**Background**
A consumer brand sells science kits to parents and schools. It needs a small drumming robot that a child of 8 or more builds and wires, then watches play a drum and a bell. A contract toy moulder will make about 50,000 kits a year.

**Goals**
- Two arms play, one on the drum and one on the bell, each at 2 to 3.5 beats a second. The child can change the rhythm.
- It runs on one AA cell (IEC LR6), 1.5 V, at about 0.4 W.
- The workings can be seen while they run.
- The child connects the circuit by hand, without soldering.
- Set up, it stays within 200 mm long, 150 mm wide and 185 mm high. With its cell it weighs at most 320 g.
- All of it packs away into a closed box of at most 145 x 145 x 75 mm that belongs to the kit.

**Constraints**
- Its modules must also fit the brand's other kits, which have round holes of 5.2 mm, 5 mm deep, at a pitch of 12 mm.
- EN 71 and IEC 62115 apply. The cell sits behind a cover that needs a tool, and the fastener must stay with the cover. A short circuit must not make any outer surface burning hot.
- Children will stop the moving parts by hand with the power on. This must do no damage.
- Anything a child can grip should take a 67 N pull without breaking.
- Cost: about 4.50 US dollars ex works, without the cell.
- The maker moulds plastics and assembles by hand. It has no circuit board line, and its tools may have at most two side-moving cores each.

**Design reasoning**

Sizes are in mm. x runs to the robot's back and z up from the table.

**1. What one cell must lift**
- I estimate each arm with its rod at 11 g, which gives about 3 mN m about the shoulder.
- At 40 rpm, four lifts a turn give 160 beats a minute, or 2.7 a second.
- The worst loads come from the child: a held mechanism, a pulled arm and a finger on the rear of the deck.

**2. Lift the arms and let them fall**
- A crank on each arm would drive the glove both ways. The glove reaches 88 from the shoulder, so an error of 1 degree moves it 1.5. The glove would then miss the drum or jam on it.
- I use a roller with pegs instead. A peg pushes down the tail of an arm rod and slips off, and the arm falls by its own weight. Drum or bell ends the fall, wherever exactly it stands.
- A peg lifts its arm about 28 degrees above the drum or 35 above the bell. A shelf in the chest stops an arm that is lifted further by hand, at 35 and 42 degrees.
- The roller is two peg wheels on a 4 mm hexagon. Turning one wheel by a flat changes the rhythm.

**3. The box becomes the stage**
- From the gloves to the gearbox's rear, the working parts take 172 (x = 7 to 179). A deck that long breaks the 145 limit for the packed box.
- The kit is therefore a case, 42 high, and a base, 130 square and 27.5 high, that serves as its lid. For play the base sits 44 further back on two latches, and the drum stands in the open front of the case.
- The base now overhangs at the rear. With the centre of mass near x = 100, a press of about 2.8 N x 27 / 46 = 1.6 N on the rear edge would tip the toy. A clip-on stand carries that edge.
- The base has the brand's holes. Module pegs are 5.28 across and slit down one side, so they spring in the hole and still mould in a straight pull. I estimate 12 N of hold each.

**4. From 5,800 rpm to 40**
- A 130-size motor gives 0.25 mN m at about 5,800 rpm. With spur gears of 10 into 28 teeth, the reduction would take five stages.
- One worm into 20 teeth, then 10 into 26 and 10 into 28, gives 20 x 2.6 x 2.8 = 145.6 to 1 in a housing 22 thick. The worm also holds the roller when the current is off.
- Torque given: 0.25 x 145.6 x 0.3 efficiency = 10.9 mN m.
- Torque needed: shoulder and roller are 34.2 apart and the pegs reach 20, so a peg meets a tail no nearer than 14.2 from the shoulder. One arm asks at most 3 x 20 / 14.2 = 4.2 mN m, and both together 8.4 before friction. The margin is thin, but a motor that slows gives more torque.
- Stalled, the motor's 2 mN m would put 87 mN m on the roller. The output gear therefore drives through six 30 degree ramps under a spring of about 3.7 N. The ramps alone start to slip at 3.7 x 4.3 x tan 41° = 14 mN m with a friction of 0.2. Rubbing at the spring and the teeth adds to that, so I allow for 25 mN m.

**5. Bearings and shoulders at this price**
- The cost aim rules out rolling bearings. At these speeds acetal runs in plain moulded bores and on bought steel pins: 2 mm for the gears, 3 mm for the shoulders.
- Both arm rods are one moulding, and so are both latches, which saves two tools.
- Each rod ends in a 6.8 square, 8 long, that carries an arm shell with one screw.
- The tail is 6.6 x 4.6 at its root. A force of 30 N lifting the glove against the stop gives 30 x 88 / 13 = 203 N on the tail. Bending at the sleeve is 203 x 8 / 33.4 = 49 MPa, close to what acetal bears. The same force twists the square: 30 x 88 / (0.208 x 6.8³) = 40 MPa in shear, which is about acetal's limit.

**6. Materials and processes**
- Transparent ABS for torso, head, arms, gearbox and module housings, so that the workings show. Walls are mostly 1.2 to 1.5.
- PP for the case: cheap, and tough when dropped.
- Opaque ABS for base, latches, stand and bell bracket; acetal for gears, rods and peg wheels.
- At 50,000 a year all of these are injection moulded, with draft on their walls and no more than two side cores per tool.
- The bell is drawn from 0.7 steel. The contacts are stamped from 0.3 brass and nickel plated. The drum is a die-cut card sleeve, far cheaper than a moulded one. The packing sheet is cut from the same card.
- The spindle is sawn from drawn hexagon steel and zinc plated.

**7. A circuit that the child can follow**
- There is no board. Seven 28 AWG leads make one loop: plus contact, fuse, inner spring, switch, middle spring, motor, outer spring, minus contact. The child hooks leads between the coils of three spring terminals.
- Each module pinches its leads in a 1 mm slot. No lead crosses a moving joint.
- A resettable 1.1 A fuse lets the 1 A stall pass and trips on a short. It gets hot, so two ribs hold it 1.6 above the holder's floor.
- Shoulders beside the contacts keep a reversed cell off the plus contact.

**Bought parts**
Motor, slide switch, fuse, capacitor, spring terminals, steel pins, washer, E-clip, ten 2.2 x 8 screws, and a captive M2 screw with its insert. Two clear bars with pegs on the same pitch go in loose.

**Order of assembly**
1. Build the clutch. Press the worm on the motor, and solder on its capacitor and two leads. Lay gears, clutch and motor in the gearbox body and close it with three screws.
2. Build the switch and cell holder, with their leads soldered in.
3. Slide the rods on the shoulder shaft. Lay them and the head in the front shell, and screw on the rear shell.
4. Put the roller in through the back, slide its journal into the torso's cheek, and slip the gearbox on.
5. Plug the spring terminals, figure, switch, holder and bell into the base. Lead the switch's and motor's wires under the deck, hook the leads into the springs and clip on the stand.
6. Stand the drum in the case, clip on the latches and press the base into them.
7. Screw on the arms, add the stickers, fit the cell and close its cover.

Service: one screw frees the cell cover, which slides 1.3 and lifts off. Three screws open the gearbox, once it is unplugged with the figure.

**Check against the brief**
- Beats: met by the gearing, 2.7 a second at 40 rpm. Speed with both arms lifting, and on a run-down cell, is to be tested: under 30 rpm it misses the 2 asked.
- Change of rhythm: met with three rhythms, though figure and gearbox must be unplugged together to reach the roller.
- One AA cell, about 0.4 W: 1.5 V x 0.25 A = 0.38 W by estimate; to be tested.
- Visible workings and wiring without solder: met by clear housings and spring terminals.
- Size set up: met, about 180 x 134 x 165 of 200 x 150 x 185.
- Mass: met by estimate, 288 g of 320 with the cell.
- Packed size: met, 131 x 130 x 65.5 of 145 x 145 x 75. Fitting every piece inside is to be tested. The assembled torso is 61.5 deep from its chest to the roller's cheek and doesn't go under the packing sheet, so its four screws must come out and its shells be packed apart.
- Closed box: met with a loose card sheet for all but the small pieces. The lid's deck has 16 openings, 13 to 14.5 across, that pieces would fall through. For packing, a sheet 122 square and 0.5 thick lies under the deck and closes them; it leaves 57.4 of height inside. Small pieces can still slip past its edge, so they need a bag, which isn't in the model yet. The beads of case and base bite 0.3. I estimate that they open at 12 N, which is to be tested. Set up, the latches' upper jaws reach 25.5 from the middle of the base's sides. Beads that start at 19, as at the front and rear, would foul them by about 0.3, so those on the sides start at 26.5. If the lid is put on a quarter turn round, 17.5 of each 24 long bead still bites, for about 9 N.
- Fit to the brand's holes: met in size by the pegs; the holding force is to be tested. The spring terminals' stems are 6 long and must be cut to 5 for blind holes.
- Cell cover with a captive screw: met, a 2 thread behind a 1.65 hole.
- Rest of EN 71 and IEC 62115: not shown; sharp edges, loudness, chemicals and circuit are to be tested.
- Surface heat after a short: to be tested.
- Moving parts held by hand: the clutch is there for this. Its slip torque depends on friction at the ramps and is to be tested. At the top of a lift a peg stands end-on to the tail and the clutch can't yield: 17 N down on the glove then gives 17 x 88 / 18 x 5.5 / 6.9 = 66 MPa where the tail is 3 thick, so it must be thicker.
- 67 N pull: missed at the arms, which bear about 30 N at the glove at best. Thicker rods and closed arm shells would cost weight that the motor must lift. Before tools are cut, each arm therefore needs a snap joint with sloped teeth in place of the square and screw, so that it comes off whole, whichever way it is pulled, before rod or shell breaks. The joint's hold has to be worked out and tested. The roller's 3.5 thick pegs miss it too: pulled sideways at the tip, 67 x 15.7 / 4.2 = 250 MPa. They need a clear guard. Other grips are to be tested.
- Stand: it bears only about 25 N at its foot, then unclips. A child can push harder there, and without the stand the toy tips easily, so its hooks must hold more before release.
- At most two side cores per tool: met; head and front shell take two each.
- Cost: not costed, so 4.50 dollars isn't shown; all parts have to be priced. Plain bores, shared mouldings, the card drum and the boardless circuit serve it.

The model doesn't show the changes still needed above: it still has, for one, the square and screw at each arm.

design.py (build123d, millimetres) builds the pieces and their assembly, and ends with product, the parts list, where each made piece names the folder of its shop programs. Its other words: bodies: what moves as one, the first standing still; joins: how the copies of a body hold; joints: a tree, each at 0 in the pose drawn; holds_by: the pair that keeps a setting, or hand, or load; flexible: thin and springy; stops: copies that meet at the end of a range; couples: gears, screws, belts and cables; followers: pushed along until they touch; cables: drawn only; order: each copy with the way it comes from, and how far; show: about six seconds of the product at work; beside: lies by the product; yearly: how many are made in a year; spec: the ratings, loads, sizes and flows of such a product; drives: what moves each axis; tools: tool points with their payload. Part 1 of 3:

FILE: design.py
"""Drumming robot kit: one AA cell, a worm gearbox and a peg roller that lifts two arms over a card drum and a bell."""
import functools
from bisect import bisect_left
from itertools import accumulate
from math import acos, atan2, cos, degrees, dist, pi, radians, sin, sqrt, tan

from build123d import *

CUT = Mode.SUBTRACT
WALL = 1.5
DRAFT, RIB_DRAFT, SHUT_OFF = 1.0, 0.6, 4
GRIP, SPRUNG_GRIP = 0.03, 0.15  # how far a socket, and a springy jaw, are drawn into what they grip
FILM, STICKER_GAP = 0.2, 0.3

# Case
SIDE, CORNER = 130, 6
CASE_HALF, CASE_H, LEDGE_H, CASE_WALL, CASE_DRAFT = 64.1, 42, 38, 1.8, 2
CASE_FOOT, FOOT_RIM = 0.8, 2.6  # it stands on a rim, which keeps the sprue's scar off the table
CASE_FLOOR, LIP_OUT, LIP_IN = CASE_FOOT + CASE_WALL, 63.2, CASE_HALF - CASE_WALL
LIP_BEAD, LIP_BEAD_Y, LIP_BEAD_Z = 0.35, (20, 44), (1.6, 2.2, 2.6, 3.7)  # four beads keep the lid shut: each bites 0.3, and it opens at about 12 N
CASE_PANEL = (11, 7, 29)  # half widths at the ledge and at the foot, height of the foot
CASE_RIB_H = 28

# Base, the case's lid
SET_BACK, WEB = 44, 1.5
BASE_H, BASE_WALL, DECK_T, BEVEL_H, BEVEL_IN = 27.5, 1.5, 2, 6.5, 4.5
BASE_X, BASE_Z = SET_BACK + SIDE / 2, CASE_H + WEB
DECK = BASE_Z + BASE_H
PITCH, HOLE, HOLE_DEEP, COLLAR = 12, 5.2, 5, 7.6
DECK_RIBS, DECK_RIB = (-2 * PITCH, 0, 2 * PITCH), 1.1
SQUARE_OPENING, ROUND_OPENING = 14.5, 13
FLUTES, FLUTE_W, FLUTE_DEEP, FLUTE_FOOT, FLUTE_HEAD = (-32.5, -23, 23, 32.5), 4.5, 0.6, 15, 56.5
BASE_PANEL = (12, 9, 6.5, 1.5)  # half widths at the bevel and at the foot, height of the foot, depth
BORDER, RING_AT, RING = 54.5, 54, 8
RIM_BEAD, RIM_BEAD_Y, RIM_BEAD_Z = 0.24, (19, 46), (0.2, 1, 1.3, 1.7)  # inside each wall, under the case's beads when it is shut; those on the sides start further out
PEG, PEG_CORE = HOLE + 0.08, 2.6
PEG_L, PEG_SLOT, PEG_ROOT, PEG_NOSE = 4.8, 2.8, 0.6, 1.2  # a peg is slit down one side and springs in its hole; it holds about 12 N

# Latch and stand
LATCH_X, TAB_PITCH, TAB_W, TAB_T, TAB_UP, TAB_DOWN, TAB_EDGE, BAR_L = 89, 39, 13, 2.1, 19.3, 10.7, 0.5, 56
JAW_W, JAW_T, JAW_H, JAW_RIDGE = 11, 1.5, 10, 8.5
CATCH_W, CATCH, CATCH_LAND, BARB_LAND, BARB_RAMP = 7, 0.5, 1.8, 0.8, 2.2  # lugs on base and case, behind the tabs, and the tabs' barbs; a latch comes off at about 25 N
JAW_FACES = {1: BASE_WALL, -1: SIDE / 2 - LIP_IN}  # up in the base, down in the case
STAND_FRAME = [(28, BASE_Z), (43, 19), (42, 4.6)]
STAND_WINDOW = [(20, 35), (30.7, 17), (29.5, 10.2)]
STAND_DEEP, FOOT_DEEP, FOOT_Y, FOOT_H = 7, 9, (27, 44.5), 10.5
STAND_PLAY, STAND_JAW, HOOK_W, HOOK_BITE = 0.1, (35, 2.2, 14.5), 9, 0.45
STAND_RIB, HOOK_RIBS, JAW_RIBS = 1.2, 3, (-16.5, -5.5, 5.5, 16.5)  # with these ribs it bears about 25 N at its foot
STAND_WALL = STAND_PLAY + STAND_JAW[2] * tan(radians(DRAFT))  # from the stand's open face to the inside of the base's rim
STAND_X = BASE_X + SIDE / 2 - BASE_WALL - STAND_WALL

# Screws: all but the cell cover's are 2.2 x 8, for plastics
SCREW_D, SCREW_L, PILOT, PILOT_DEEP, CLEAR, HEAD_ROOM, BOSS, SCREW_TUBE = 2.2, 8, 1.7, 7.5, 2.5, 4.8, 4.6, 7.2
SPIGOT = 1  # how deep a boss enters its tube, to set two shells to each other

# Torso, from the seam on the deck. Rows: x, y from, y to, z from, z to, lower bevel (y, z), upper bevel (y, z)
SEAM_X, SHOULDER_H = 89, 44
CHEST = [(-28.5, -19, 19, 24.5, 55.3, 7.5, 7.5, 1.6, 1.6), (-23, -21.3, 21.3, 23.5, 58, 8.5, 7.5, 2, 2), (-15, -24.3, 24.3, 23, 58.6, 10, 7.5, 2, 2),
         (0, -25, 25, 22.5, 59, 10, 7.5, 2, 2), (14, -24.6, 24.6, 23, 58.6, 10, 7.5, 2, 2), (17, -23.4, 23.4, 24.5, 57, 9, 7, 2, 2)]
YOKE = [(-16.5, 17.9, 24.1, 52.6, 58.2, 1.2, 1.2, 1.2, 1.2), (-8.5, 17.7, 25.2, 52.2, 61.9, 1.2, 1.2, 1.4, 1.4), (0, 17.5, 25.6, 52, 62.2, 1.2, 1.2, 1.4, 1.4),
        (9, 17.7, 25.4, 52.2, 61.6, 1.2, 1.2, 1.4, 1.4), (16.4, 17.9, 24.3, 52.6, 58, 1.2, 1.2, 1.4, 1.4)]
WAIST = [(-25, -15, 15, 11, 30, 2, 2, 2, 2), (0, -17.2, 17.2, 10, 31, 2, 2, 2, 2), (14, -16.6, 16.6, 11, 30, 2, 2, 2, 2)]
PEDESTAL = [(-26, -20.5, 20.5, 0.26, 14.5, 1, 1, 4, 4), (-16, -24, 24, 0.16, 16.5, 1, 1, 4.5, 4.5), (0, -24.5, 24.5, 0, 17.5, 1, 1, 4.5, 4.5),
            (14.8, -24.1, 24.1, 0.15, 17.2, 1, 1, 4.5, 4.5)]
FRAME_W, FRAME_DEEP, PANEL_CORNER = 2.2, 0.9, 1.5
SHOULDER_BOSS, SHOULDER_FACE = 19, 29.6
TREAD_X = (-15, -12.8, -10.6)
FLANK, FLANK_RISE = [(-27.5, 47.5, 48.6), (-23, 47.3, 49.2), (-19, 47.1, 52), (-15, 47, 52.1), (-2, 46.7, 52.6)], 0.5  # a raised plate on each side of the chest: x, z from, z to
FOOT_PANELS, FOOT_PANEL_Z = [(-24.5, -17), (-14.3, -4)], (4.8, 10)
TORSO_SCREWS, TORSO_JOINT = [(-12.5, 53.2), (12.5, 53.2), (-15.5, 7.5), (15.5, 7.5)], -14
TORSO_PEGS = [(-4, -PITCH), (-4, PITCH), (8, 0), (-16, 0)]
WINDOW_HALF, WINDOW_Z, CENTRE_WEB, STOP_DROP = 9.7, (4.5, 41), 2, 13
WINDOW_WIDE, WINDOW_STEP = 13.7, (12, 14)  # wider on the right, where the roller goes in before it slides into the cheek
CHEEK_Y, CHEEK_R = (10.3, 12.5), 6

# Head, from its underside. Rows: z, x from, x to, half width, corner radius
HEAD_Z = DECK + CHEST[3][4]
COLLAR_ROWS = [(0, -19.3, 15, 16.8, 5), (3, -19, 14.8, 16.5, 5)]
STUB_X, STUB_Y = (9, 16), (13.6, 16.2)
FACE_FOOT, FACE_TILT = (-15.2, 8.4), 27
HEAD_ROWS = [(0, -15.5, 12.6, 14.6, 2.5), (FACE_FOOT[1], FACE_FOOT[0], 12.2, 14.2, 2.5), (19.4, FACE_FOOT[0] + 11 * tan(radians(FACE_TILT)), 11, 13.4, 2.5),
             (21.4, FACE_FOOT[0] + 13 * tan(radians(FACE_TILT)), 9.6, 12.6, 2.5), (22.4, -6.6, 7.8, 11.2, 2.5), (22.9, -5.4, 6, 9.6, 2.5)]
HEAD_WALLS = [(1.5, 0), (1.6, 0.4), (1.7, 0.4), (1.7, 0.8), (1.4, 0.9)]  # how far the inside lies in from each row, and below it
CAP_ROWS = [(22.4, -5, 3.6, 5.8, 1), (24.4, -4.2, 2.8, 5, 1)]
CHIN_ROWS = [(2.8, -17.6, -14, 11.8, 1), (5.9, -15.4, -14, 11.4, 0.6)]
MASK_BACK, MASK_RISE = -7.2, 0.3  # the face is a mask that stands proud of the head's sides
VISOR, VISOR_DEEP, VISOR_CORNER = (11.6, 10.8, 1.8, 12.6), 0.4, 0.8  # half widths below and above, from and to up the face
EAR, EAR_Y, EAR_DISC, EAR_AT = [(-6.8, 2), (9.8, 2), (8.6, 16.2), (-2.2, 16.2), (-6.6, 9.6)], 16.3, 8.6, (2.7, 10.2)
ANTENNA_AT, ANTENNA = (4, -8.6), [(21, 5.6), (28, 5.2), (28.6, 4.1), (35, 3.7)]
HEAD_FEET, FOOT_W, FOOT_T, TOE, TOE_Z = (-14, 11.1), 6, 1.4, 1.8, -2.15  # two feet hook under the roofs of the shells

# Arm, from the shoulder's axis on its open side; it lies as when it is down on the drum
ARM_Y, ARM_WALL, RIGHT_RAISED = 30, 1.4, 40
GLOVE = [(-82, -27.5), (-81.5, -21), (-79.6, -17), (-76, -14.8), (-73, -13.8), (-70.8, -11), (-67.3, -9.9), (-63.3, -11), (-59.3, -14), (-56.3, -19.5),
         (-55.2, -25), (-56.6, -30.8), (-61, -35.3), (-67, -38.5), (-73, -39.5), (-78.2, -37.8), (-81, -33.5)]
FOREARM = [(-68, -23), (-65, -17.2), (-58, -14.8), (-51, -12.4), (-44.5, -10.6), (-38, -9.6), (-31, -9.2), (-25.5, -11), (-23, -16), (-24.8, -22), (-29.5, -26.6),
           (-35, -30), (-42, -31.6), (-50, -31.2), (-57, -30), (-65, -28.2)]
PLATE = [(-43.8, -22), (-42.3, -17.6), (-37.5, -15.6), (-31.5, -13.4), (-27, -13), (-25.4, -17), (-27.6, -22), (-33, -25.8), (-39, -27.6), (-42.6, -26)]
PAULDRON = [(-13.6, -2), (-11.4, 5.2), (-5.6, 10.3), (1.8, 11.6), (8.6, 8.6), (12.4, 2.2), (12, -4), (6.4, -8.6), (-0.6, -12.6), (-7.6, -13.2), (-12.2, -8.6)]
GLOVE_RISE, FOREARM_RISE, PLATE_RISE, PAULDRON_RISE = (0, 14, 3.4), (0, 12, 3), (6, 13.8, 3.6), (0, 13, 3.2)  # from, to, how full: 2 is an ellipse
BADGE, BADGE_H = [(-7.2, -1), (5, 8.2), (8.6, 3.6), (9.6, -2.6), (3.4, -3.4), (-3.2, -7.4)], 13.6
BADGE_CORNERS = [3.2, 1.4, 6, 1.2, 8, 3.2]
UPPER_TILT, UPPER_TOP, UPPER_BOTTOM, UPPER_H, UPPER_LEAN, UPPER_FOLD = 30, 7.2, -9, 10.5, 5, 0.8
ARM_RIBS, ARM_RIB_W, ARM_RIB_TILT, RELIEF = [(-56.8, -18.6), (-49.8, -17), (-42.8, -15.2), (-36, -13.4)], 4, 12, 1
CUFF = [(-54.6, -37), (-54.6, -23.6), (-47.5, -22.8), (-43, -29.6), (-43, -37)]
THUMB, KNUCKLES = [(-72, -7), (-71.4, -16.4), (-65, -16), (-55, -21), (-55, -7)], [(-85, -12), (-73.4, -12), (-73.4, -32), (-85, -32)]
KNUCKLES_H, GLOVE_RELIEF, SLEEVE_HEM = 10, 0.5, (-17.2, -15)
RIVETS, RIVET_R = [(-38.8, -21.2), (-33.4, -20.2)], 1.7
SLEEVE_STICKER = (-29, -17.6, 9.6, 10.4)  # from and to along the upper arm, widths of its two flaps

# Arm rod and rhythm roller
ROLLER_X, ROLLER_Z, TRACK_Y = 116, 94, 7
PEG_REACH, ROLLER_PEG, ROLLER_PEGS, ROLLER_HUB, ROLLER_JOURNAL, ROLLER_HALF, ROLLER_END = 20, 3.5, 4, 8.5, 7, 10, 14.5
HEX, HEX_PLAY, SPINDLE_L, RHYTHM_STEP, GATE_STEP, WHEEL_SOCKET, WHEEL_SLEEVE = 4, 0.1, 39, 120, 0.5, 10.5, 23.6
TAIL_L, TAIL_T, TAIL_ROOT, TAIL_W, SLEEVE, ROD_JOURNAL = 19.5, 3, 6.6, 4.6, 10, 8.5
SQUARE, SQUARE_R, SQUARE_L, SQUARE_BOSS = 6.8, 1.6, 8, 12
SHAFT_D, SHAFT_L = 3, 24
LEFT_TAIL, RIGHT_TAIL, STOP_TAIL = -43, -69.5, -78
RIGHT_FALL = 33.5  # down to the bell

# Gearbox, from the output axis on the parting: x to the rear, y up, z toward the figure
GEARBOX_Y, GEARBOX_HALF = 3 * PITCH, 11
GEARBOX = [(-10, -8), (0, DECK - ROLLER_Z), (56, DECK - ROLLER_Z), (56, 16), (8, 16), (-10, 6)]
GEARBOX_CORNERS = [6, 4, 2.5, 7, 8, 6]
GEARBOX_FRAME, GEARBOX_FRAME_R, GEARBOX_FRAME_RIB = ((27, 51.5), (-19.5, 5)), 4.5, (1.2, 0.6)
LUG_X, LUG_Y, LUG_H = (55, 63), (-6, 2), 9
GEARBOX_SCREWS, GEARBOX_PEGS, LEAD_NOTCH = [(11, 9.5), (20, -16), (59.2, -2)], (17, 41), (37, 44.5)
MODULE, PRESSURE, SHIFT, BACKLASH = 0.5, 20, 0.25, 0.05  # at exact centres: the play of the bores parts the gears by 0.2
WORM_WHEEL, SECOND_WHEEL, OUTPUT_WHEEL, PINION = 20, 26, 28, 10
WORM_D, WORM_L, WORM_GAP, LEAD = 5, 8, 0.05, pi * MODULE
AXLE_D, AXLE_L, AXLE_FOOT, GEAR_BORE, END_PLAY, GEAR_SEAT = 2, 20, -11.5, 2.15, 0.2, -8.5
WORM_WHEEL_Z, SECOND_WHEEL_Z, OUTPUT_Z, FLANGE_Z = (-1.5, 1.5), (-8.1, -5.7), (1.4, 3.9), (4, 5.2)
WASHER_Z, WASHER, CLIP, CLIP_GROOVE, CLIP_MOUTH, CLIP_T = (-4, -3.2), (4.3, 9), 7, 3.2, 2.7, 0.6  # ISO 7089 M4 and DIN 6799 3.2
CLUTCH_HUB, CLUTCH_END, CLUTCH_FLANGE, CLUTCH_SHANK, CLUTCH_PIVOT, SOCKET_DEEP = 7.5, 12, 11.4, 4, 2.6, 5.5
DOGS, DOG_H, DOG_R, DOG_RAMP = 6, 0.7, (3.4, 5.2), 30
OUTPUT_HUB, OUTPUT_HUB_L = 6, 2.2  # it seats the spring, and keeps the gear from cocking as it slides
CLUTCH_SPRING = dict(wire=0.55, outer=7.4, active_coils=3, free_length=8.6, fitted_length=OUTPUT_Z[0] - WASHER_Z[1])
MOTOR_D, MOTOR_FLATS, MOTOR_L, MOTOR_SHAFT, MOTOR_X, MOTOR_Y, MOTOR_TAB = 20, 15, 25, 2, 24.5, 2.5, 7  # 130 size
FIRST_AXLE = (17, MOTOR_Y - (WORM_D + MODULE * WORM_WHEEL) / 2 - WORM_GAP)
RATIO = WORM_WHEEL * SECOND_WHEEL * OUTPUT_WHEEL / PINION**2

# Cell holder, for an AA cell (IEC LR6: 14.5 x 50.5 at most)
HOLDER_AT = (BASE_X + 4 * PITCH, -22.5, DECK)
HOLDER_PEGS = [(0, y * PITCH - HOLDER_AT[1]) for y in (-3, -1)]
CELL_D, CELL_L, CELL_Z, CRADLE = 14.3, 50.3, 14, 14.8
TRAY_HALF, FLANGE_H, HOLDER_HALF, HOLDER_H, HOLDER_WALL = (6.6, 29), (7.5, 9), (9, 31.1), 23, 1.2
END_WALL, END_WALL_H, CRADLE_Y, HOLDER_SCREW = (27.65, 29.15), 20, 18, 35.4
COVER_SLIDE, COVER_EAR, HOLDER_LUG_X, HOLDER_LUG_Z = 1.3, 5, (4.6, 6.8), (11, 13)  # the cover slides onto two lugs at its far end from the screw
CAPTIVE_D, CAPTIVE_L, CAPTIVE_THREAD, CAPTIVE_NECK, CAPTIVE_HOLE, CAPTIVE_LAND, INSERT = 2, 8, 3, 1.4, 1.65, 1.6, (3, 3)  # M2 captive screw and its insert
STRIP, CONTACT_W, CONTACT_FEET, CONTACT_R = 0.3, 8, (5, 9.2), 0.3
CONTACT_FACE = END_WALL[0] + SPRUNG_GRIP - STRIP
CONTACT_BARB, CONTACT_BARB_W, CONTACT_BARB_Z = 0.7, 3, (6.3, 8.2)  # a barb on each end wall stands in a window of the contact
SEAT_TAB_W, SEAT_TAB_H, SEAT_TAB_OUT, SEAT_TAB_R, SEAT_SLOT = 1.5, 1.5, 1.95, 0.25, 0.5  # two tabs of the minus contact stand in the spring
SHOULDER_RISE, MARK_Y, MARK = 0.65, 13, (4, 0.9, 0.3)  # shoulders keep a reversed cell off the plus contact; polarity marks to IEC 62115
FUSE_LIFT, FUSE_RIB, FUSE_RIB_Y = 1.6, (4, 1.2), 4.4  # two ribs hold the fuse off the floor, since it runs hot when tripped
FUSE_Z = HOLDER_WALL + FUSE_LIFT
CELL_SPRING = dict(wire=0.5, outer=5.5, active_coils=3, free_length=7.5, fitted_length=2 * CONTACT_FACE - CELL_L)

# Switch module
SWITCH_FOOT, SWITCH_PEGS, SWITCH_RIB, SWITCH_CROWN = (7.6, 1), [(-PITCH, 0), (PITCH, 0)], 7.5, 0.4
SWITCH_AT = (BASE_X - 2 * PITCH, -4 * PITCH, DECK + SWITCH_FOOT[1])
SWITCH_HALF, SWITCH_BEVEL, SWITCH_SEAM, SWITCH_H, SWITCH_WALL, SWITCH_PIN = (18, 5.4), 2.6, 7.5, 14.3, 1.3, 2.2
SLIDE_BODY, SLIDE_Z, LEVER, LEVER_H, THROW = (11.5, 5.6, 5), 6.7, 3, 5, 3  # SS-12 slide switch
KNOB, KNOB_Z = 5.6, (11.85, 19.2)
KNOB_WINGS, KNOB_WING_T = 7.2, 0.95  # they keep the knob under the cover
TERMINALS = [(BASE_X + 2 * PITCH, -2 * PITCH), (BASE_X + PITCH, -4 * PITCH), (BASE_X + 2 * PITCH, -4 * PITCH)]
TERMINAL_D, TERMINAL_COIL, TERMINAL_COILS, TERMINAL_DOWN = (6, 4), 0.8, 12, 6
TERMINAL_STEM = [(0, HOLE + 0.14), (-3.5, HOLE), (-TERMINAL_DOWN, HOLE - 0.7)]  # it tapers, and wedges 0.05 tight in its hole
LEAD_D, LEAD_GRIP = 1.2, 1  # each module pinches its leads in a slot of that width, against a pull

# Bell, drum and bars
BELL_AT = (16, 33, 69.3)
BELL_D, BELL_DEEP, BELL_T, BELL_R, DIMPLE = 31, 10, 0.7, 4, (8, 4.5, 1.8)
BRACKET_AT, BRACKET_PEGS = (BASE_X - 4 * PITCH, 3 * PITCH, DECK), [(0, 0), (0, PITCH)]
BRACKET_SIDE = [(-33, -3.5), (-2, -3.5), (-2, 4.6), (-8, 9), (-15, 9), (-33, 3.4)]
BRACKET_X, BRACKET_Y, BRACKET_FOOT, BRACKET_STEP = (-31.5, -4), (-7, 1), (6, 17.5, 4.6), -16.5
DRUM_X, DRUM_Y, DRUM_TOP, CARD = (4.4, 42.5), (-60, -5), 75.5, 0.5
SHEET, SHEET_AT = 122, (BASE_X, 135, 0)  # it lies beside the toy during play
BAR, BAR_PEG, BAR_POSTS, BAR_HOLE = (68, 10.4, 9.6), 2.5, (-30, -18, 18, 30), 4
BAR_BAND = (0.25, 2)
BAR_PLACES = [(114, -76, 4), (78, -101, 4)]  # x, y, turn


def lean(height, draft=DRAFT):
    return abs(height) * tan(radians(draft))


def polar(radius, angle, centre=(0, 0)):
    return centre[0] + radius * cos(radians(angle)), centre[1] + radius * sin(radians(angle))


def crossing(a, from_a, b, from_b):
    """The point at those distances from a and b, on the right of the way from a to b."""
    span = dist(a, b)
    return polar(from_a, degrees(atan2(b[1] - a[1], b[0] - a[0]) - acos((from_a**2 + span**2 - from_b**2) / (2 * from_a * span))), a)


def bearing(a, b):
    return degrees(atan2(b[1] - a[1], b[0] - a[0]))


def inset(points, by):
    """A polygon with all its sides moved inward."""
    corners = [Vector(*p) for p in points]
    way = 1 if sum(a.cross(b).Z for a, b in zip(corners, corners[1:] + corners[:1])) > 0 else -1
    moved = []
    for before, here, after in zip(corners[-1:] + corners[:-1], corners, corners[1:] + corners[:1]):
        m, n = (Vector(0, 0, way).cross(side.normalized()) for side in (here - before, after - here))
        moved.append(tuple(here + (m + n) * (by / (1 + m.dot(n))))[:2])
    return moved


def both_sides(half):
    return half + [(-x, y) for x, y in half[::-1]]


def rectangle(x, y):
    return [(x[0], y[0]), (x[1], y[0]), (x[1], y[1]), (x[0], y[1])]


def about(half):
    return -half, half


def polygon(points, radius=0, plane=Plane.XY):
    """A sketch of a polygon, with one corner radius or one for each corner."""
    with BuildSketch(plane) as sketch:
        Polygon(*points, align=None)
        for point, r in zip(points, radius if isinstance(radius, list) else [radius] * len(points)):
            if r:
                fillet(sketch.vertices().sort_by_distance((*point, 0))[0], r)
    return sketch.sketch


def pad(points, z, radius=0, draft=DRAFT, plane=Plane.XY, mode=Mode.ADD):
    """Extrudes a polygon from z[0] to z[1], narrowing by the draft on the way."""
    loft([polygon(points, radius, plane.offset(z[0])), polygon(inset(points, lean(z[1] - z[0], draft)), radius, plane.offset(z[1]))], ruled=True, mode=mode)


def turned(steps, plane=Plane.XY, mode=Mode.ADD):
    """A round boss or hole through (height, diameter) steps, at each of the current locations."""
    with BuildPart() as round_part:
        revolve(polygon([(0, steps[0][0]), *((d / 2, z) for z, d in steps), (0, steps[-1][0])], plane=Plane.XZ), Axis.Z)
    add(plane.location * round_part.part, mode=mode)


def post(d, z, draft=RIB_DRAFT, plane=Plane.XY, mode=Mode.ADD):
    """A round boss or hole of diameter d at z[0], narrowing by the draft on the way to z[1]."""
    turned([(z[0], d), (z[1], d - 2 * lean(z[1] - z[0], draft))], plane, mode)


def pilot_hole(z, plane=Plane.XY):
    """A cored hole that a screw forms its thread in, from its mouth at z[0]."""
    post(PILOT + 0.1, z, plane=plane, mode=CUT)


@functools.cache
def peg_slot():
    """The slit of a peg, open toward +x. It draws along the peg or along x."""
    half = PEG_SLOT / 2
    with BuildPart(mode=Mode.PRIVATE) as slot:
        pad([(-half, -half), (PEG, -half - lean(PEG, 2)), (PEG, half + lean(PEG, 2)), (-half, half)], (-PEG_L - 0.5, PEG_ROOT), [half - 0.15, 0, 0, half - 0.15], RIB_DRAFT)
    return slot.part


def pegs(places, plane=Plane.XY, turn=0):
    """Slit pegs that plug into the base's holes."""
    for place in places:
        with BuildPart(mode=Mode.PRIVATE) as peg:
            turned([(-PEG_L, PEG - 0.6), (PEG_NOSE - PEG_L, PEG), (-1, PEG), (PEG_ROOT, PEG + 0.04)])
            add(peg_slot(), mode=CUT)
        add(plane.location * Pos(*place) * Rot(0, 0, turn) * peg.part)


def hexagon(flats):
    return [polar(flats / 2 / cos(pi / 6), 60 * k) for k in range(6)]


def square_section(half, z, radius):
    return polygon(rectangle(about(half), about(half)), radius, Plane.XY.offset(z))


def quarter_planes(count=4):
    """Upright planes through the middle of the case or base, each facing one wall."""
    return [Plane.XZ.rotated((0, 0, 360 / count * k)) for k in range(count)]


# ---------------------------------------------------------------- case, base, latch and stand

def beads(wall, rise, heights, span, turns):
    """Two beads along each of those walls; wall: how far that face is from the middle, rise: outward from it."""
    sunk = wall - 0.5 * rise
    profile = [(sunk, heights[0]), *zip((wall, wall + rise, wall + rise, wall), heights), (sunk, heights[-1])]
    for turn in turns:
        for start in (span[0], -span[1]):
            extrude(polygon(profile, plane=Plane.XZ.rotated((0, 0, turn)).offset(start)), span[1] - span[0], dir=Plane.XZ.rotated((0, 0, turn)).z_dir)


def catch_lugs(middle, rim, way):
    """Lugs on both side walls for the tabs of the latches, up (1) or down (-1) from the rim. Their backs slope at 45 degrees."""
    crest, root = SIDE / 2 + CATCH, CASE_HALF - 0.3
    profile = [(root, 0), (crest, 0), (crest - lean(CATCH_LAND), CATCH_LAND), (root, CATCH_LAND + crest - root)]
    for side in about(1):
        for x in about(TAB_PITCH / 2):
            extrude(polygon([(side * y, rim + way * z) for y, z in profile], plane=Plane.YZ.offset(LATCH_X - middle + x)), CATCH_W / 2, both=True)


def case_panel(plane):
    top, foot, height = CASE_PANEL
    return polygon(both_sides([(foot, height), (top, LEDGE_H), (top, LEDGE_H + 1)]), [2, 0, 0, 0, 0, 2], plane.offset(LIP_OUT))


def case_section(half, z):
    """A level of the case, whose corners all have one centre."""
    return square_section(half, z, CORNER - 1 - CASE_HALF + half)


def make_case():
    foot, floor = CASE_HALF - lean(LEDGE_H, CASE_DRAFT), LIP_IN - lean(LEDGE_H - CASE_FLOOR, CASE_DRAFT)
    with BuildPart() as room:
        loft([case_section(floor, CASE_FLOOR), case_section(LIP_IN, LEDGE_H), case_section(LIP_IN + lean(CASE_H - LEDGE_H, RIB_DRAFT), CASE_H)], ruled=True)
        fillet(room.edges().group_by(Axis.Z)[0], 0.6)
    with BuildPart() as case:
        loft([case_section(foot, 0), case_section(CASE_HALF, LEDGE_H)], ruled=True)
        fillet(case.edges().group_by(Axis.Z)[0], 1.2)
        loft([case_section(LIP_OUT, LEDGE_H), case_section(LIP_OUT - lean(CASE_H - LEDGE_H, RIB_DRAFT), CASE_H)], ruled=True)
        add(room.part, mode=CUT)
        pad(rectangle(about(foot - FOOT_RIM), about(foot - FOOT_RIM)), (0, CASE_FOOT), 1.5, 30, mode=CUT)
        for plane in quarter_planes()[1::2]:  # thumb panels in the front and rear walls
            extrude(case_panel(plane), 3, dir=plane.z_dir, mode=CUT)
        beads(LIP_OUT - 0.05, LIP_BEAD + 0.05, [LEDGE_H + z for z in LIP_BEAD_Z], LIP_BEAD_Y, (0, 180))
        catch_lugs(SIDE / 2, LEDGE_H, -1)
        for turn in range(0, 360, 90):  # a rib in the middle of each wall; the front one keeps the drum in its corner
            pad(rectangle((floor - 2.5, floor + 1.4), about(0.75)), (CASE_FLOOR, CASE_RIB_H), draft=RIB_DRAFT, plane=Plane.XY.rotated((0, 0, turn)))
    return case.part


def base_body(inward, top):
    """The base's outside, or that shape moved inward."""
    knee = BASE_H - BEVEL_H - 0.3 * inward
    with BuildPart() as body:
        loft([square_section(SIDE / 2 - inward, 0, CORNER - inward), square_section(SIDE / 2 - inward - lean(knee), knee, CORNER - inward),
              square_section(SIDE / 2 - BEVEL_IN - 0.3 * inward, top, 2.5 - 0.5 * inward)], ruled=True)
    return body.part


GRID = [(i * PITCH, j * PITCH) for i in range(-4, 5) for j in range(-4, 5)]
OPENINGS = [(x, y) for x, y in GRID if x // PITCH % 2 and y // PITCH % 2]
HOLES = [p for p in GRID if p not in OPENINGS]
SQUARE_OPENINGS = [p for p in OPENINGS if abs(p[0]) > PITCH]
ROUND_OPENINGS = [p for p in OPENINGS if p not in SQUARE_OPENINGS]


def make_base():
    top, foot, height, deep = BASE_PANEL
    knee = BASE_H - BEVEL_H
    panel = both_sides([(foot, height), (top, knee), (top + 0.5, BASE_H)])
    with BuildPart() as flutes:  # pairs of flutes over the bevel of each side
        for plane in quarter_planes():
            for x in FLUTES:
                pad(rectangle((x - FLUTE_W / 2, x + FLUTE_W / 2), (FLUTE_FOOT, BASE_H + 3)), (FLUTE_HEAD, SIDE / 2 + 1), 1.8, 0, plane)
        add(base_body(FLUTE_DEEP, BASE_H - FLUTE_DEEP), mode=CUT)
    with BuildPart() as room:
        add(base_body(BASE_WALL, BASE_H - DECK_T))
        for plane in quarter_planes(2):  # the wall steps in behind the catch panels
            pad(rectangle(about(top + 2), (SIDE / 2 - deep - BASE_WALL - 0.5, SIDE / 2 + 2)), (BASE_H, height - BASE_WALL), 0, 0.6, Plane.XY.rotated((0, 0, 90 + 90 * plane.x_dir.X)), CUT)
        for turn in (0, 90):  # ribs between the collars
            for y in DECK_RIBS:
                pad(rectangle(about(SIDE / 2), (y - DECK_RIB / 2, y + DECK_RIB / 2)), (BASE_H - DECK_T, BASE_H - HOLE_DEEP + 0.4), plane=Plane.XY.rotated((0, 0, turn)), mode=CUT)
    with BuildPart() as base:
        add(base_body(0, BASE_H))
        add(flutes.part, mode=CUT)
        add(room.part, mode=CUT)
        for plane in quarter_planes(2):
            tipped = Plane(plane.from_local_coords((0, 0, SIDE / 2 - deep)), plane.x_dir, plane.z_dir + Vector(0, 0, lean(1)))
            extrude(polygon(panel, [2, 0, 0, 0, 0, 2], tipped), 3, dir=plane.z_dir, mode=CUT)
        beside_jaws = (BASE_X - LATCH_X + JAW_W / 2 + 1, RIM_BEAD_Y[1])  # the beads on the sides stop short of the latches' jaws
        for span, turns in ((RIM_BEAD_Y, (0, 180)), (beside_jaws, (90, 270))):
            beads(SIDE / 2 - BASE_WALL, -RIM_BEAD - lean(RIM_BEAD_Z[1]), RIM_BEAD_Z, span, turns)
        catch_lugs(BASE_X, 0, 1)
        with BuildSketch(Plane.XY.offset(BASE_H)):  # border line and corner rings
            RectangleRounded(2 * BORDER + 0.8, 2 * BORDER + 0.8, 1)
            Rectangle(2 * BORDER - 0.8, 2 * BORDER - 0.8, mode=CUT)
            with GridLocations(2 * RING_AT, 2 * RING_AT, 2, 2):
                Circle(RING / 2 + 0.4)
                Circle(RING / 2 - 0.4, mode=CUT)
        extrude(amount=-0.25, mode=CUT)
        with Locations(*HOLES):
            post(COLLAR, (BASE_H - DECK_T, BASE_H - HOLE_DEEP), DRAFT)
            turned([(BASE_H - HOLE_DEEP, HOLE), (BASE_H - 2.2, HOLE), (BASE_H - 0.3, HOLE + 0.08), (BASE_H, HOLE + 0.4)], mode=CUT)
        extrude(base_openings(), -DECK_T, mode=CUT)
    return base.part


def base_openings():
    with BuildSketch(Plane.XY.offset(BASE_H)) as openings:
        with Locations(*SQUARE_OPENINGS):
            RectangleRounded(SQUARE_OPENING, SQUARE_OPENING, 2)
        with Locations(*ROUND_OPENINGS):
            Circle(ROUND_OPENING / 2)
    return openings.sketch


def tab_channels():
    """In the back of each tab: the way for a lug, which places the latch lengthwise, and the barb that catches behind it."""
    with BuildPart() as channels:
        for way, rim, end in ((1, WEB / 2, TAB_UP), (-1, WEB / 2 + CASE_H - LEDGE_H, TAB_DOWN)):
            barb = list(accumulate((rim + CATCH_LAND + 0.05, CATCH, BARB_LAND, BARB_RAMP)))
            side = [(1, WEB / 2), (-CATCH, WEB / 2), *zip((-CATCH, 0, 0, -CATCH), barb), (-CATCH, end + 1), (1, end + 1)]
            for x in about(TAB_PITCH / 2):
                extrude(polygon([(y, way * z) for y, z in side], plane=Plane.YZ.offset(x)), CATCH_W / 2 + 0.2, both=True)
    return channels.part


def make_latch():
    """From the middle of the crossbar, on the outer face of the base's wall; y points into the case."""
    with BuildPart() as latch:
        for x in about(TAB_PITCH / 2):
            pad(rectangle((x - TAB_W / 2, x + TAB_W / 2), (-TAB_DOWN, TAB_UP)), (0, TAB_T), 2.5, plane=Plane.XZ)
        chamfer(latch.edges().group_by(Axis.Y)[0], TAB_EDGE)
        add(tab_channels(), mode=CUT)
        for end in (-1.6, SIDE / 2 - LIP_IN + JAW_T + 0.2):
            pad(rectangle(about(BAR_L / 2), about(WEB / 2)), (0, -end), draft=RIB_DRAFT, plane=Plane.XZ)
        for way, face in JAW_FACES.items():  # inner jaws, whose tips press on the leaning walls of base and case
            side = [(face - GRIP, -WEB / 4), (face - GRIP, JAW_RIDGE), (face + 0.6, JAW_H), (face + JAW_T - 0.2, JAW_H), (face + JAW_T, -WEB / 4)]
            extrude(polygon([(y, way * (WEB / 2 + z)) for y, z in side], plane=Plane.YZ), JAW_W / 2, both=True)
    return latch.part


def stand_body(inward):
    with BuildPart() as body:
        pad(inset(both_sides(STAND_FRAME), inward), (0, STAND_DEEP - inward), [0.8, 3, 0.5, 0.5, 3, 0.8], plane=Plane.YZ)
        pad(inset(both_sides(STAND_WINDOW), -inward - lean(STAND_DEEP)), (STAND_DEEP, 0), 1.5 + inward, plane=Plane.YZ, mode=CUT)
        for way in about(1):
            pad(inset(rectangle([way * y for y in FOOT_Y], (0, FOOT_H)), inward), (0, FOOT_DEEP - inward), 2 - inward, plane=Plane.YZ)
    return body.part


def make_stand():
    """A channel frame, open toward the case. The base's rear wall stands between its jaw and two ribbed hooks, which catch in the flutes."""
    width, thick, high = STAND_JAW
    face = STAND_WALL + BASE_WALL + STAND_PLAY
    wall = STAND_WALL + BASE_WALL - lean(FLUTE_FOOT)
    foot, bar = BASE_Z + FLUTE_FOOT + 0.05, STAND_WINDOW[0][1]
    with BuildPart() as barbs:
        for y in FLUTES[1:3]:
            pad(rectangle((y - FLUTE_W / 2 + 0.25, y + FLUTE_W / 2 - 0.25), (foot, foot + 2.8)), (face, wall - HOOK_BITE), [1.6, 1.6, 0, 0], 0, Plane.YZ)
        side = [(face, foot + wall - face), (wall - HOOK_BITE, foot + HOOK_BITE), (wall - HOOK_BITE, foot + 0.9), (face, foot + 2.8)]
        extrude(polygon(side, plane=Plane.XZ), SIDE / 2, both=True, mode=Mode.INTERSECT)
    with BuildPart() as hook_ribs:
        for y in FLUTES[1:3]:
            with Locations((0, y, 0)), GridLocations(0, (HOOK_W - STAND_RIB - 0.2) / (HOOK_RIBS - 1), 1, HOOK_RIBS):
                with BuildPart(mode=Mode.PRIVATE) as rib:
                    pad(rectangle(about(STAND_RIB / 2), (BASE_Z - 0.5, foot + 1)), (face + WALL, STAND_DEEP), draft=RIB_DRAFT, plane=Plane.YZ)
                add(rib.part)
        side = [(face, BASE_Z - 1), (STAND_DEEP - 0.1, BASE_Z - 1), (STAND_DEEP - 0.1, BASE_Z + 2), (face + WALL + 0.4, foot + 1), (face, foot + 1)]
        extrude(polygon(side, plane=Plane.XZ), SIDE / 2, both=True, mode=Mode.INTERSECT)
    with BuildPart() as stand:
        add(stand_body(0))
        add(stand_body(WALL), mode=CUT)
        pad(rectangle(about(width / 2), (BASE_Z - WALL, BASE_Z + high)), (0, -thick), 1, plane=Plane.YZ)
        extrude(polygon([(0, BASE_Z), (lean(high), BASE_Z), (0, BASE_Z + high - 1)], plane=Plane.XZ), width / 2, both=True)  # the jaw leans with the wall
        for y in JAW_RIBS:  # they tie the jaw into the upper bar
            rib = rectangle((y - STAND_RIB / 2, y + STAND_RIB / 2), (bar + 0.5, BASE_Z - 0.5))
            pad(inset(rib, -lean(STAND_DEEP - 1, RIB_DRAFT)), (STAND_DEEP - 1, 0), draft=RIB_DRAFT, plane=Plane.YZ)
            extrude(polygon([(0, bar + 0.5), (0, BASE_Z - 0.5), (0.1 - thick, BASE_Z - 0.5), (0.1 - thick, BASE_Z - 3)], plane=Plane.XZ.offset(-y)), STAND_RIB / 2, both=True)
        for y in FLUTES[1:3]:
            pad(rectangle((y - HOOK_W / 2, y + HOOK_W / 2), (BASE_Z - 0.5, foot + 3)), (face, face + WALL), [0, 0, 1.5, 1.5], 0, Plane.YZ)
        add(hook_ribs.part)
        add(barbs.part)
    return stand.part


# ---------------------------------------------------------------- torso and head

def bevelled(row):
    _, y0, y1, z0, z1, low_y, low_z, high_y, high_z = row
    return [(y0 + low_y, z0), (y1 - low_y, z0), (y1, z0 + low_z), (y1, z1 - high_z), (y1 - high_y, z1), (y0 + high_y, z1), (y0, z1 - high_z), (y0, z0 + low_z)]


def row_at(rows, x):
    a, b = next((a, b) for a, b in zip(rows, rows[1:]) if x <= b[0])
    return tuple(u + (v - u) * (x - a[0]) / (b[0] - a[0]) for u, v in zip(a, b))


def trunk(rows, wall=0, front=WALL, radius=0):
    """Lofts a part of the torso through its rows, or with a wall the room inside it."""
    if wall:
        rows = [row_at(rows, rows[0][0] + front), *(r for r in rows[1:-1] if rows[0][0] + front < r[0]), row_at(rows, rows[-1][0] - wall)]
        rows = [(x, y0 + wall, y1 - wall, z0 + wall, z1 - wall, *(max(b - 0.6 * wall, 0.4) for b in bevels)) for x, y0, y1, z0, z1, *bevels in rows]
    loft([polygon(bevelled(r), radius, Plane.YZ.offset(r[0])) for r in rows], ruled=True)


@functools.cache
def torso_body(wall):
    with BuildPart() as shoulder:
        trunk(YOKE, wall, 4)
        with BuildPart() as boss:
            with Locations((0, 0, SHOULDER_H)):
                turned([(-SHOULDER_FACE, SHOULDER_BOSS - 2 * wall), (-20, SHOULDER_BOSS - 2 * wall)], Plane.XZ)
            face, reach = SHOULDER_FACE - wall, SHOULDER_BOSS / 2 + 1
            extrude(polygon([(-reach, 0), (reach, 0), (reach, face - lean(reach)), (0, face), (-reach, face - lean(reach))]), 2 * SHOULDER_H, mode=Mode.INTERSECT)
    with BuildPart() as body:
        trunk(CHEST, wall, WALL + FRAME_DEEP, 0 if wall else 1.5)
        trunk(WAIST, wall)
        trunk(PEDESTAL, wall, radius=0 if wall else [0, 0, 0, 3, 3, 3, 3, 0])
        add(shoulder.part)
        add(mirror(shoulder.part, Plane.XZ, mode=Mode.PRIVATE))
    return body.part


def chest_outline(inward):
    _, _, half, bottom, top, low_y, low_z, _, _ = CHEST[0]
    return inset(both_sides([(half - low_y, bottom), (half, bottom + low_z), (half, top)]), FRAME_W + inward)


def torso_seats():
    """Where the arm rods pass through the seam."""
    with BuildPart() as seats:
        with Locations((0, 0, SHOULDER_H)):
            for way in about(1):
                turned([(way * (SHOULDER_FACE - 3), ROD_JOURNAL + 0.3), (way * SHOULDER_FACE, ROD_JOURNAL + 0.3), (way * (SHOULDER_FACE + 1), 0.4)], Plane.XZ)
    return seats.part


def neck_slot(way):
    """The slot in a shell's roof that takes one foot of the head."""
    end, roof = HEAD_FEET[way > 0] + way * (FOOT_T + 0.15), HEAD_Z - DECK
    with BuildPart() as slot:
        pad(inset(rectangle(about(FOOT_W / 2 + 0.15), (roof - 2.5, roof + 0.1)), -lean(end, 3)), (0, end), draft=3, plane=Plane.YZ)
    return slot.part


def peg_grooves(way):
    """Shallow grooves in a shell's underside, from the seam to each peg, which the core forms with the peg's back."""
    with BuildPart() as grooves:
        for x, y in TORSO_PEGS:
            if x * way > 0:
                rooms = [(at, PEG / 2 + 0.5 + lean(x - at, SHUT_OFF), PEG_L + 0.5 + lean(x - at, SHUT_OFF), 0.25 + lean(x - at)) for at in (0, x)]
                loft([polygon(rectangle((y - half, y + half), (-below, deep)), plane=Plane.YZ.offset(at)) for at, half, below, deep in rooms], ruled=True)
    return grooves.part


def torso_peg_slots(way):
    """The slits of a shell's pegs, which face the seam."""
    return [Pos(x, y) * Rot(0, 0, 90 + 90 * way) * peg_slot() for x, y in TORSO_PEGS if x * way > 0]


def torso_half(way):
    """The front (-1) or rear (1) shell with its ribs, before bosses and holes."""
    wall_x = CHEST[0][0] + WALL if way < 0 else CHEST[-1][0] - 1
    with BuildPart() as half:
        add(torso_body(0))
        for side in about(1):  # strips along the pedestal
            for x, z in (((0, -15), (0.2, 3)), ((0, -14), (10.8, 13.2)), ((0, 5), (10.8, 13.2)), ((0, 14), (0.2, 3))):
                pad(rectangle([side * y for y in (23, 25.1)], z), x, plane=Plane.YZ)
            for x in TREAD_X:  # treads on the shoulder ramps
                pad(rectangle([side * y for y in (19.6, 23)], (57, row_at(YOKE, x + 1.9)[4])), (x + 2, x), 0, 0, Plane.YZ)
        add(torso_body(WALL), mode=CUT)
        split(bisect_by=Plane.YZ, keep=Keep.TOP if way > 0 else Keep.BOTTOM)
        root = lean(wall_x, RIB_DRAFT)  # web for the shoulder shaft
        pad(inset(rectangle(about(CENTRE_WEB / 2), (WINDOW_Z[1] + 0.4, SHOULDER_H + 4.5)), -root), (wall_x, 0), draft=RIB_DRAFT, plane=Plane.YZ)
        with Locations((0, 0, SHOULDER_H)):
            turned([(-2, SHAFT_D), (2, SHAFT_D)], Plane.XZ, CUT)
        add(torso_seats(), mode=CUT)
        add(neck_slot(way), mode=CUT)
        add(peg_grooves(way), mode=CUT)
        pegs([p for p in TORSO_PEGS if p[0] * way > 0], turn=90 + 90 * way)
    return half.part


def foot_panels(side, reach):
    """Sunk panels in one side of the pedestal, out to y = reach."""
    with BuildPart() as panels:
        for x0, x1 in FOOT_PANELS:
            floor = [(x, side * (row_at(PEDESTAL, x)[2] - 0.5)) for x in (x0, x1)]
            pad([*floor, (x1, side * reach), (x0, side * reach)], FOOT_PANEL_Z, draft=0)
    return panels.part


def make_torso_front():
    stop_x = STOP_DROP / tan(radians(-STOP_TAIL)) - TAIL_T / 2 / sin(radians(-STOP_TAIL))
    wall_x = CHEST[0][0] + WALL
    with BuildPart() as flanks:
        for side in about(1):
            flank = [rectangle([side * (row_at(CHEST, x)[2] + out) for out in (-0.5, FLANK_RISE)], z) for x, *z in FLANK]
            loft([polygon(points, plane=Plane.YZ.offset(row[0])) for points, row in zip(flank, FLANK)], ruled=True)
        add(torso_body(WALL), mode=CUT)
    with BuildPart() as front:
        add(torso_half(-1))
        add(flanks.part)
        extrude(polygon(chest_outline(0), PANEL_CORNER, Plane.YZ.offset(CHEST[0][0])), FRAME_DEEP, mode=CUT)
        for side in about(1):
            add(foot_panels(side, 27), mode=CUT)
        shelf = rectangle(about(WINDOW_HALF), (SHOULDER_H - STOP_DROP - 1.2, SHOULDER_H - STOP_DROP))  # stops the rods' tails
        pad(inset(shelf, -lean(stop_x - wall_x, RIB_DRAFT)), (wall_x, stop_x), draft=RIB_DRAFT, plane=Plane.YZ)
        for y in about(TRACK_Y):  # ribs that keep it from buckling
            rib = rectangle((y - 0.5, y + 0.5), (SHOULDER_H - STOP_DROP - 4, SHOULDER_H - STOP_DROP - 0.6))
            pad(inset(rib, -lean(wall_x, RIB_DRAFT)), (wall_x, 0), draft=RIB_DRAFT, plane=Plane.YZ)
        for y, z in TORSO_SCREWS:
            with Locations((0, y, z)):
                post(BOSS + 0.2, (wall_x if z > SHOULDER_H else PEDESTAL[0][0] + 1, TORSO_JOINT), plane=Plane.YZ)
                pilot_hole((TORSO_JOINT, TORSO_JOINT - PILOT_DEEP - 2.5), Plane.YZ)
    return front.part


def make_torso_rear():
    axis = (ROLLER_X - SEAM_X, ROLLER_Z - DECK)
    with BuildPart() as cheek:  # carries the roller's left end
        length = axis[0] + CHEEK_R - WAIST[-1][0] + 1
        pad(inset(rectangle([-y for y in CHEEK_Y], (axis[1] - CHEEK_R, axis[1] + CHEEK_R)), -lean(length, RIB_DRAFT)), (WAIST[-1][0] - 1, axis[0] + CHEEK_R), draft=RIB_DRAFT, plane=Plane.YZ)
        fillet(cheek.edges().filter_by(Axis.Y).group_by(Axis.X)[-1], 3)
        add(torso_body(WALL), mode=CUT)
    with BuildPart() as rear:
        add(torso_half(1))
        add(cheek.part)
        with Locations((axis[0], 0, axis[1])):
            turned([(CHEEK_Y[0] - 1, ROLLER_JOURNAL + 0.4), (CHEEK_Y[1] + 1, ROLLER_JOURNAL + 0.4)], Plane.XZ, CUT)
        add(torso_window(), mode=CUT)
        for y, z in TORSO_SCREWS:  # deep tubes for the screws
            back = (CHEST if z > SHOULDER_H else PEDESTAL)[-1][0]
            if z > SHOULDER_H:  # joined to the roof
                pad(rectangle((y - 2.2, y + 2.2), (z + 1, CHEST[-2][4] - 0.7)), (back - 1.8, 0), draft=RIB_DRAFT, plane=Plane.YZ)
            with Locations((0, y, z)):
                post(SCREW_TUBE + 2 * lean(back - TORSO_JOINT, RIB_DRAFT), (back - 1, TORSO_JOINT - SPIGOT), plane=Plane.ZY.reverse())
                post(BOSS + 0.5, (TORSO_JOINT - SPIGOT, TORSO_JOINT), 10, Plane.YZ, CUT)
                post(HEAD_ROOM + 2 * lean(back - TORSO_JOINT, RIB_DRAFT), (back + 1, TORSO_JOINT + WALL), plane=Plane.YZ, mode=CUT)
                post(CLEAR, (TORSO_JOINT, TORSO_JOINT + WALL), 0, Plane.YZ, CUT)
    return rear.part


def torso_window():
    """Where the roller's pegs reach into the back."""
    with BuildPart() as window:
        right = [(WINDOW_HALF, WINDOW_Z[0]), *zip((WINDOW_HALF, WINDOW_WIDE), WINDOW_STEP), (WINDOW_WIDE, WINDOW_Z[1])]
        pad([(-WINDOW_HALF, WINDOW_Z[1]), (-WINDOW_HALF, WINDOW_Z[0]), *right], (8, CHEST[-1][0] + 1), 1, RIB_DRAFT, Plane.YZ)
    return window.part


def level(row, inward=0, lower=0):
    z, x0, x1, half, radius = row
    return polygon(inset(rectangle((x0, x1), about(half)), inward), max(radius - inward, 0.6), Plane.XY.offset(z - lower))


FACE = Plane((FACE_FOOT[0], 0, FACE_FOOT[1]), (0, -1, 0), (-cos(radians(FACE_TILT)), 0, sin(radians(FACE_TILT))))
EAR_PLANES = [Plane((0, way * EAR_Y, 0), (-way, 0, 0), (0, way, lean(1, 2))) for way in about(1)]


def visor_outline(inward):
    below, above, start, end = VISOR
    return inset(both_sides([(below, start), (above, end)]), inward)


def make_head():
    with BuildPart() as mask:
        loft([level((z, x0, x1, half + MASK_RISE, radius - 0.6)) for z, x0, x1, half, radius in HEAD_ROWS[:4]], ruled=True)
        pad(rectangle((-25, MASK_BACK), about(20)), (0, 25), mode=Mode.INTERSECT)
    with BuildPart() as head:
        loft([level(r) for r in HEAD_ROWS], ruled=True)
        loft([level(r) for r in COLLAR_ROWS], ruled=True)
        loft([level(r) for r in CAP_ROWS], ruled=True)
        loft([level(r) for r in CHIN_ROWS], ruled=True)
        add(mask.part)
        for way in about(1):  # the collar's sides run on into stubs
            pad(rectangle(STUB_X, [way * y for y in STUB_Y]), (0, COLLAR_ROWS[1][0] - 0.2), 1)
        for plane in EAR_PLANES:
            pad(inset([(x * plane.x_dir.X, z) for x, z in EAR], -0.5), (-3, 0), 1, 9, plane)
        extrude(polygon(visor_outline(0), VISOR_CORNER, FACE.offset(-VISOR_DEEP)), 2, dir=(0, 0, 1), mode=CUT)
        with Locations(ANTENNA_AT):
            turned(ANTENNA)
        fillet(head.edges().group_by(Axis.Z)[-1], 0.8)
        loft([level(row, *inward) for row, inward in zip(HEAD_ROWS, HEAD_WALLS)], ruled=True, mode=CUT)
        for way in about(1):  # hollows behind the ears
            pad(rectangle((-2.4, 8), (way * 11, way * (EAR_Y - WALL - 0.1))), (0, 14.6), 0.5, 2, mode=CUT)
        for x, way in zip(HEAD_FEET, about(1)):
            side = [(0, 0), (FOOT_T, 0), (FOOT_T, TOE_Z), (FOOT_T + TOE - 0.5, TOE_Z), (FOOT_T + TOE, TOE_Z - 0.3), (FOOT_T + TOE, TOE_Z - FOOT_T), (0.1, TOE_Z - FOOT_T)]
            extrude(polygon([(x + way * out, z) for out, z in side], plane=Plane.XZ), FOOT_W / 2, both=True)
        with Locations(ANTENNA_AT):
            post(2.2, (ANTENNA[0][0] - 1, ANTENNA[1][0]), DRAFT, mode=CUT)
    return head.part

# ---------------------------------------------------------------- arms

def dome(half, rise, wall, count=10):
    """Heights and insets at even steps along the profile of a mound, moved inward by wall (outward if negative)."""
    foot, top, full = rise
    high = top - foot
    fine = [(half * cos(t) ** (2 / full) - lean(high) * sin(t) ** (2 / full), high * sin(t) ** (2 / full)) for t in (pi / 2 * (k / 400) ** 2 for k in range(400))]
    run = [0, *accumulate(map(dist, fine, fine[1:]))]
    last = next(s for s, (r, _) in zip(run, fine) if r < half / 4)
    steps = []
    for k in range(count):
        i = bisect_left(run, last * k / (count - 1) - 1e-9)
        slope = atan2(fine[i][0] - fine[i + 1][0], fine[i + 1][1] - fine[i][1]) if k else 0
        steps.append((foot + fine[i][1] - wall * sin(slope), half - fine[i][0] + wall * cos(slope)))
    return steps


def bulge(points, rise, wall=0):
    """A smooth mound over a rim through the points, or with a wall the room inside it."""
    middle = [(max(c) + min(c)) / 2 for c in zip(*points)]
    half = [(max(c) - min(c)) / 2 for c in zip(*points)]
    sections = []
    for h, inward in dome(min(half), rise, wall):
        with BuildSketch(Plane.XY.offset(h)) as section:
            with BuildLine():
                ring = [Vector(*(m + (c - m) * (1 - inward / r) for c, m, r in zip(p, middle, half))) for p in points]
                add(Edge.make_spline(ring, periodic=True, parameters=list(range(len(ring) + 1))))
            make_face()
        sections.append(section.sketch)
    with BuildPart() as mound:
        loft(sections)
    return mound.part


UPPER_ARM = Plane.XY.rotated((0, 0, UPPER_TILT))


def upper_arm(wall):
    top = UPPER_H - wall
    levels = [(0, 0), (top - 2.4, 0.5), (top, 2.4)]
    with BuildPart() as upper:
        loft([polygon([(-34 + wall + low, UPPER_BOTTOM + wall + low), (-6 - lean(h), UPPER_BOTTOM + wall + low), (-6 - lean(h), UPPER_TOP - wall - lean(h, UPPER_LEAN)),
                       (-39 + wall + low, UPPER_TOP - wall - lean(h, UPPER_LEAN))], 0, UPPER_ARM.offset(h)) for h, low in levels], ruled=True)
        if not wall:
            fillet(upper.edges().group_by(Axis.Z)[-1].sort_by(Axis((0, 0, 0), UPPER_ARM.y_dir))[-1], UPPER_FOLD)
    return upper.part


@functools.cache
def arm_body(wall):
    """The arm's outside, or with a wall the room inside it."""
    with BuildPart() as body:
        add(bulge(PAULDRON, PAULDRON_RISE, wall))
        pad(inset(BADGE, wall - 0.9), (6, BADGE_H - wall), [max(r + 0.6 - wall, 0.5) for r in BADGE_CORNERS], 3)
        add(upper_arm(wall))
        for outline, rise in ((FOREARM, FOREARM_RISE), (PLATE, PLATE_RISE), (GLOVE, GLOVE_RISE)):
            add(bulge(outline, rise, wall))
    return body.part


@functools.cache
def arm_skin():
    with BuildPart() as relief:  # ribs over the forearm and the arch of the cuff
        for foot in ARM_RIBS:
            pad(rectangle(about(ARM_RIB_W / 2), (0, 9)), (0, 14), 1.3, 1.5, Plane((*foot, 0), (*polar(1, ARM_RIB_TILT), 0), (0, 0, 1)))
        pad(CUFF, (0, 14), [0, 2.5, 3, 3, 0], 1.5)
        pad(inset(CUFF, 1.8), (14, 0), [0, 1.2, 1.5, 1.5, 0], 1.5, mode=CUT)
        add(bulge(FOREARM, FOREARM_RISE, -RELIEF), mode=Mode.INTERSECT)
    with BuildPart() as fist:  # the thumb, and the band over the knuckles
        pad(THUMB, (0, GLOVE_RISE[1] + 2), [0, 2, 8, 0, 0], 1.5)
        pad(KNUCKLES, (0, KNUCKLES_H), draft=1.5)
        add(bulge(GLOVE, GLOVE_RISE, -GLOVE_RELIEF), mode=Mode.INTERSECT)
    with BuildPart() as hem:  # the sleeve's end at the shoulder
        pad(rectangle(SLEEVE_HEM, about(12)), (0, UPPER_H + 2), plane=UPPER_ARM)
        add(upper_arm(-GLOVE_RELIEF), mode=Mode.INTERSECT)
    with BuildPart() as skin:
        add(arm_body(0))
        for detail in (relief, fist, hem):
            add(detail.part)
        with Locations(*[(*p, PLATE_RISE[1] - 0.7) for p in RIVETS]):
            Sphere(RIVET_R, 0, 90, align=(Align.CENTER, Align.CENTER, Align.MIN))
    return skin.part


@functools.cache
def arm_shell():
    with BuildPart() as shell:
        add(arm_skin())
        add(arm_body(ARM_WALL), mode=CUT)
    return shell.part


def arm(tail):
    """The shell with the boss that takes the rod's square, clocked for a tail at that angle. The shoulder sticker covers its screw."""
    plane = Plane.XY.rotated((0, 0, tail))
    socket = rectangle(about(SQUARE / 2 + 0.05), about(SQUARE / 2 + 0.05))
    with BuildPart() as whole:
        add(arm_shell())
        post(SQUARE_BOSS, (BADGE_H - ARM_WALL + 0.1, 0))
        pad(socket, (0, SQUARE_L), SQUARE_R - 0.2, RIB_DRAFT, plane, CUT)
        pad(inset(socket, -0.4), (0, 0.4), SQUARE_R - 0.2, 45, plane, CUT)
        post(CLEAR, (SQUARE_L, SQUARE_L + WALL), 0, mode=CUT)
        post(HEAD_ROOM, (BADGE_H, SQUARE_L + WALL), mode=CUT)
    return whole.part


def make_left_arm():
    return arm(LEFT_TAIL)


def make_right_arm():
    with BuildPart() as right:
        add(mirror(arm(RIGHT_TAIL + RIGHT_RAISED), Plane.XY, mode=Mode.PRIVATE))
    return right.part


def make_arm_rod():
    """Along z from the torso's middle, the tail along x. It bears 30 N at the glove, as much as the arm's shell."""
    start, step, end = CENTRE_WEB / 2 + 0.3, SHOULDER_FACE - WALL - 0.4, ARM_Y + SQUARE_L
    edge = [(0, TAIL_ROOT / 2), (SLEEVE / 2, TAIL_ROOT / 2), (STOP_DROP - 0.5, TAIL_T / 2), (TAIL_L, TAIL_T / 2)]
    tail = edge + [(x, -y) for x, y in edge[::-1]]
    with BuildPart() as rod:
        turned([(start, SLEEVE - 0.2), (TRACK_Y, SLEEVE), (step, SLEEVE - 0.45), (step, ROD_JOURNAL), (ARM_Y, ROD_JOURNAL - 0.1)])
        pad(rectangle(about(SQUARE / 2), about(SQUARE / 2)), (ARM_Y, end), SQUARE_R, RIB_DRAFT)
        turned([(ARM_Y, SQUARE + 0.8), (ARM_Y + 0.45, SQUARE - 0.1)])  # blends the square's flats into the journal
        pad(tail, (TRACK_Y - TAIL_W / 2, TRACK_Y + TAIL_W / 2), [TAIL_T / 2 - 0.01 if x == TAIL_L else 0 for x, _ in tail], 0)
        turned([(start, SHAFT_D + 1), (start + 0.3, SHAFT_D + 0.4), (SHAFT_L / 2 + 0.4, SHAFT_D + 0.2), (SHAFT_L / 2 + 0.4, SHAFT_D - 0.5), (end - PILOT_DEEP - 1.2, SHAFT_D - 0.8)], mode=CUT)
        pilot_hole((end, end - PILOT_DEEP))
    return rod.part


# ---------------------------------------------------------------- roller and gearbox

def peg_wheel(outer_end):
    """Half of the rhythm roller, along z from the roller's middle; outer_end: the hub's steps beyond the pegs."""
    with BuildPart() as wheel:
        turned([(0, ROLLER_HUB - 2.4), (GATE_STEP, ROLLER_HUB - 2.4), (GATE_STEP, ROLLER_HUB - 0.2), (TRACK_Y, ROLLER_HUB), *outer_end])
        for k in range(ROLLER_PEGS):
            plane = Plane((0, 0, TRACK_Y), (*polar(1, 360 / ROLLER_PEGS * k), 0), (0, 0, 1))
            with BuildSketch(plane):
                with BuildLine():
                    neck = PEG_REACH - ROLLER_PEG / 2
                    Polyline((PEG_REACH, 0), (3, 0), (3, ROLLER_PEG / 2), (neck, ROLLER_PEG / 2))
                    RadiusArc((neck, ROLLER_PEG / 2), (PEG_REACH, 0), ROLLER_PEG / 2)
                make_face()
            revolve(axis=Axis(plane.origin, plane.x_dir))
    return wheel.part
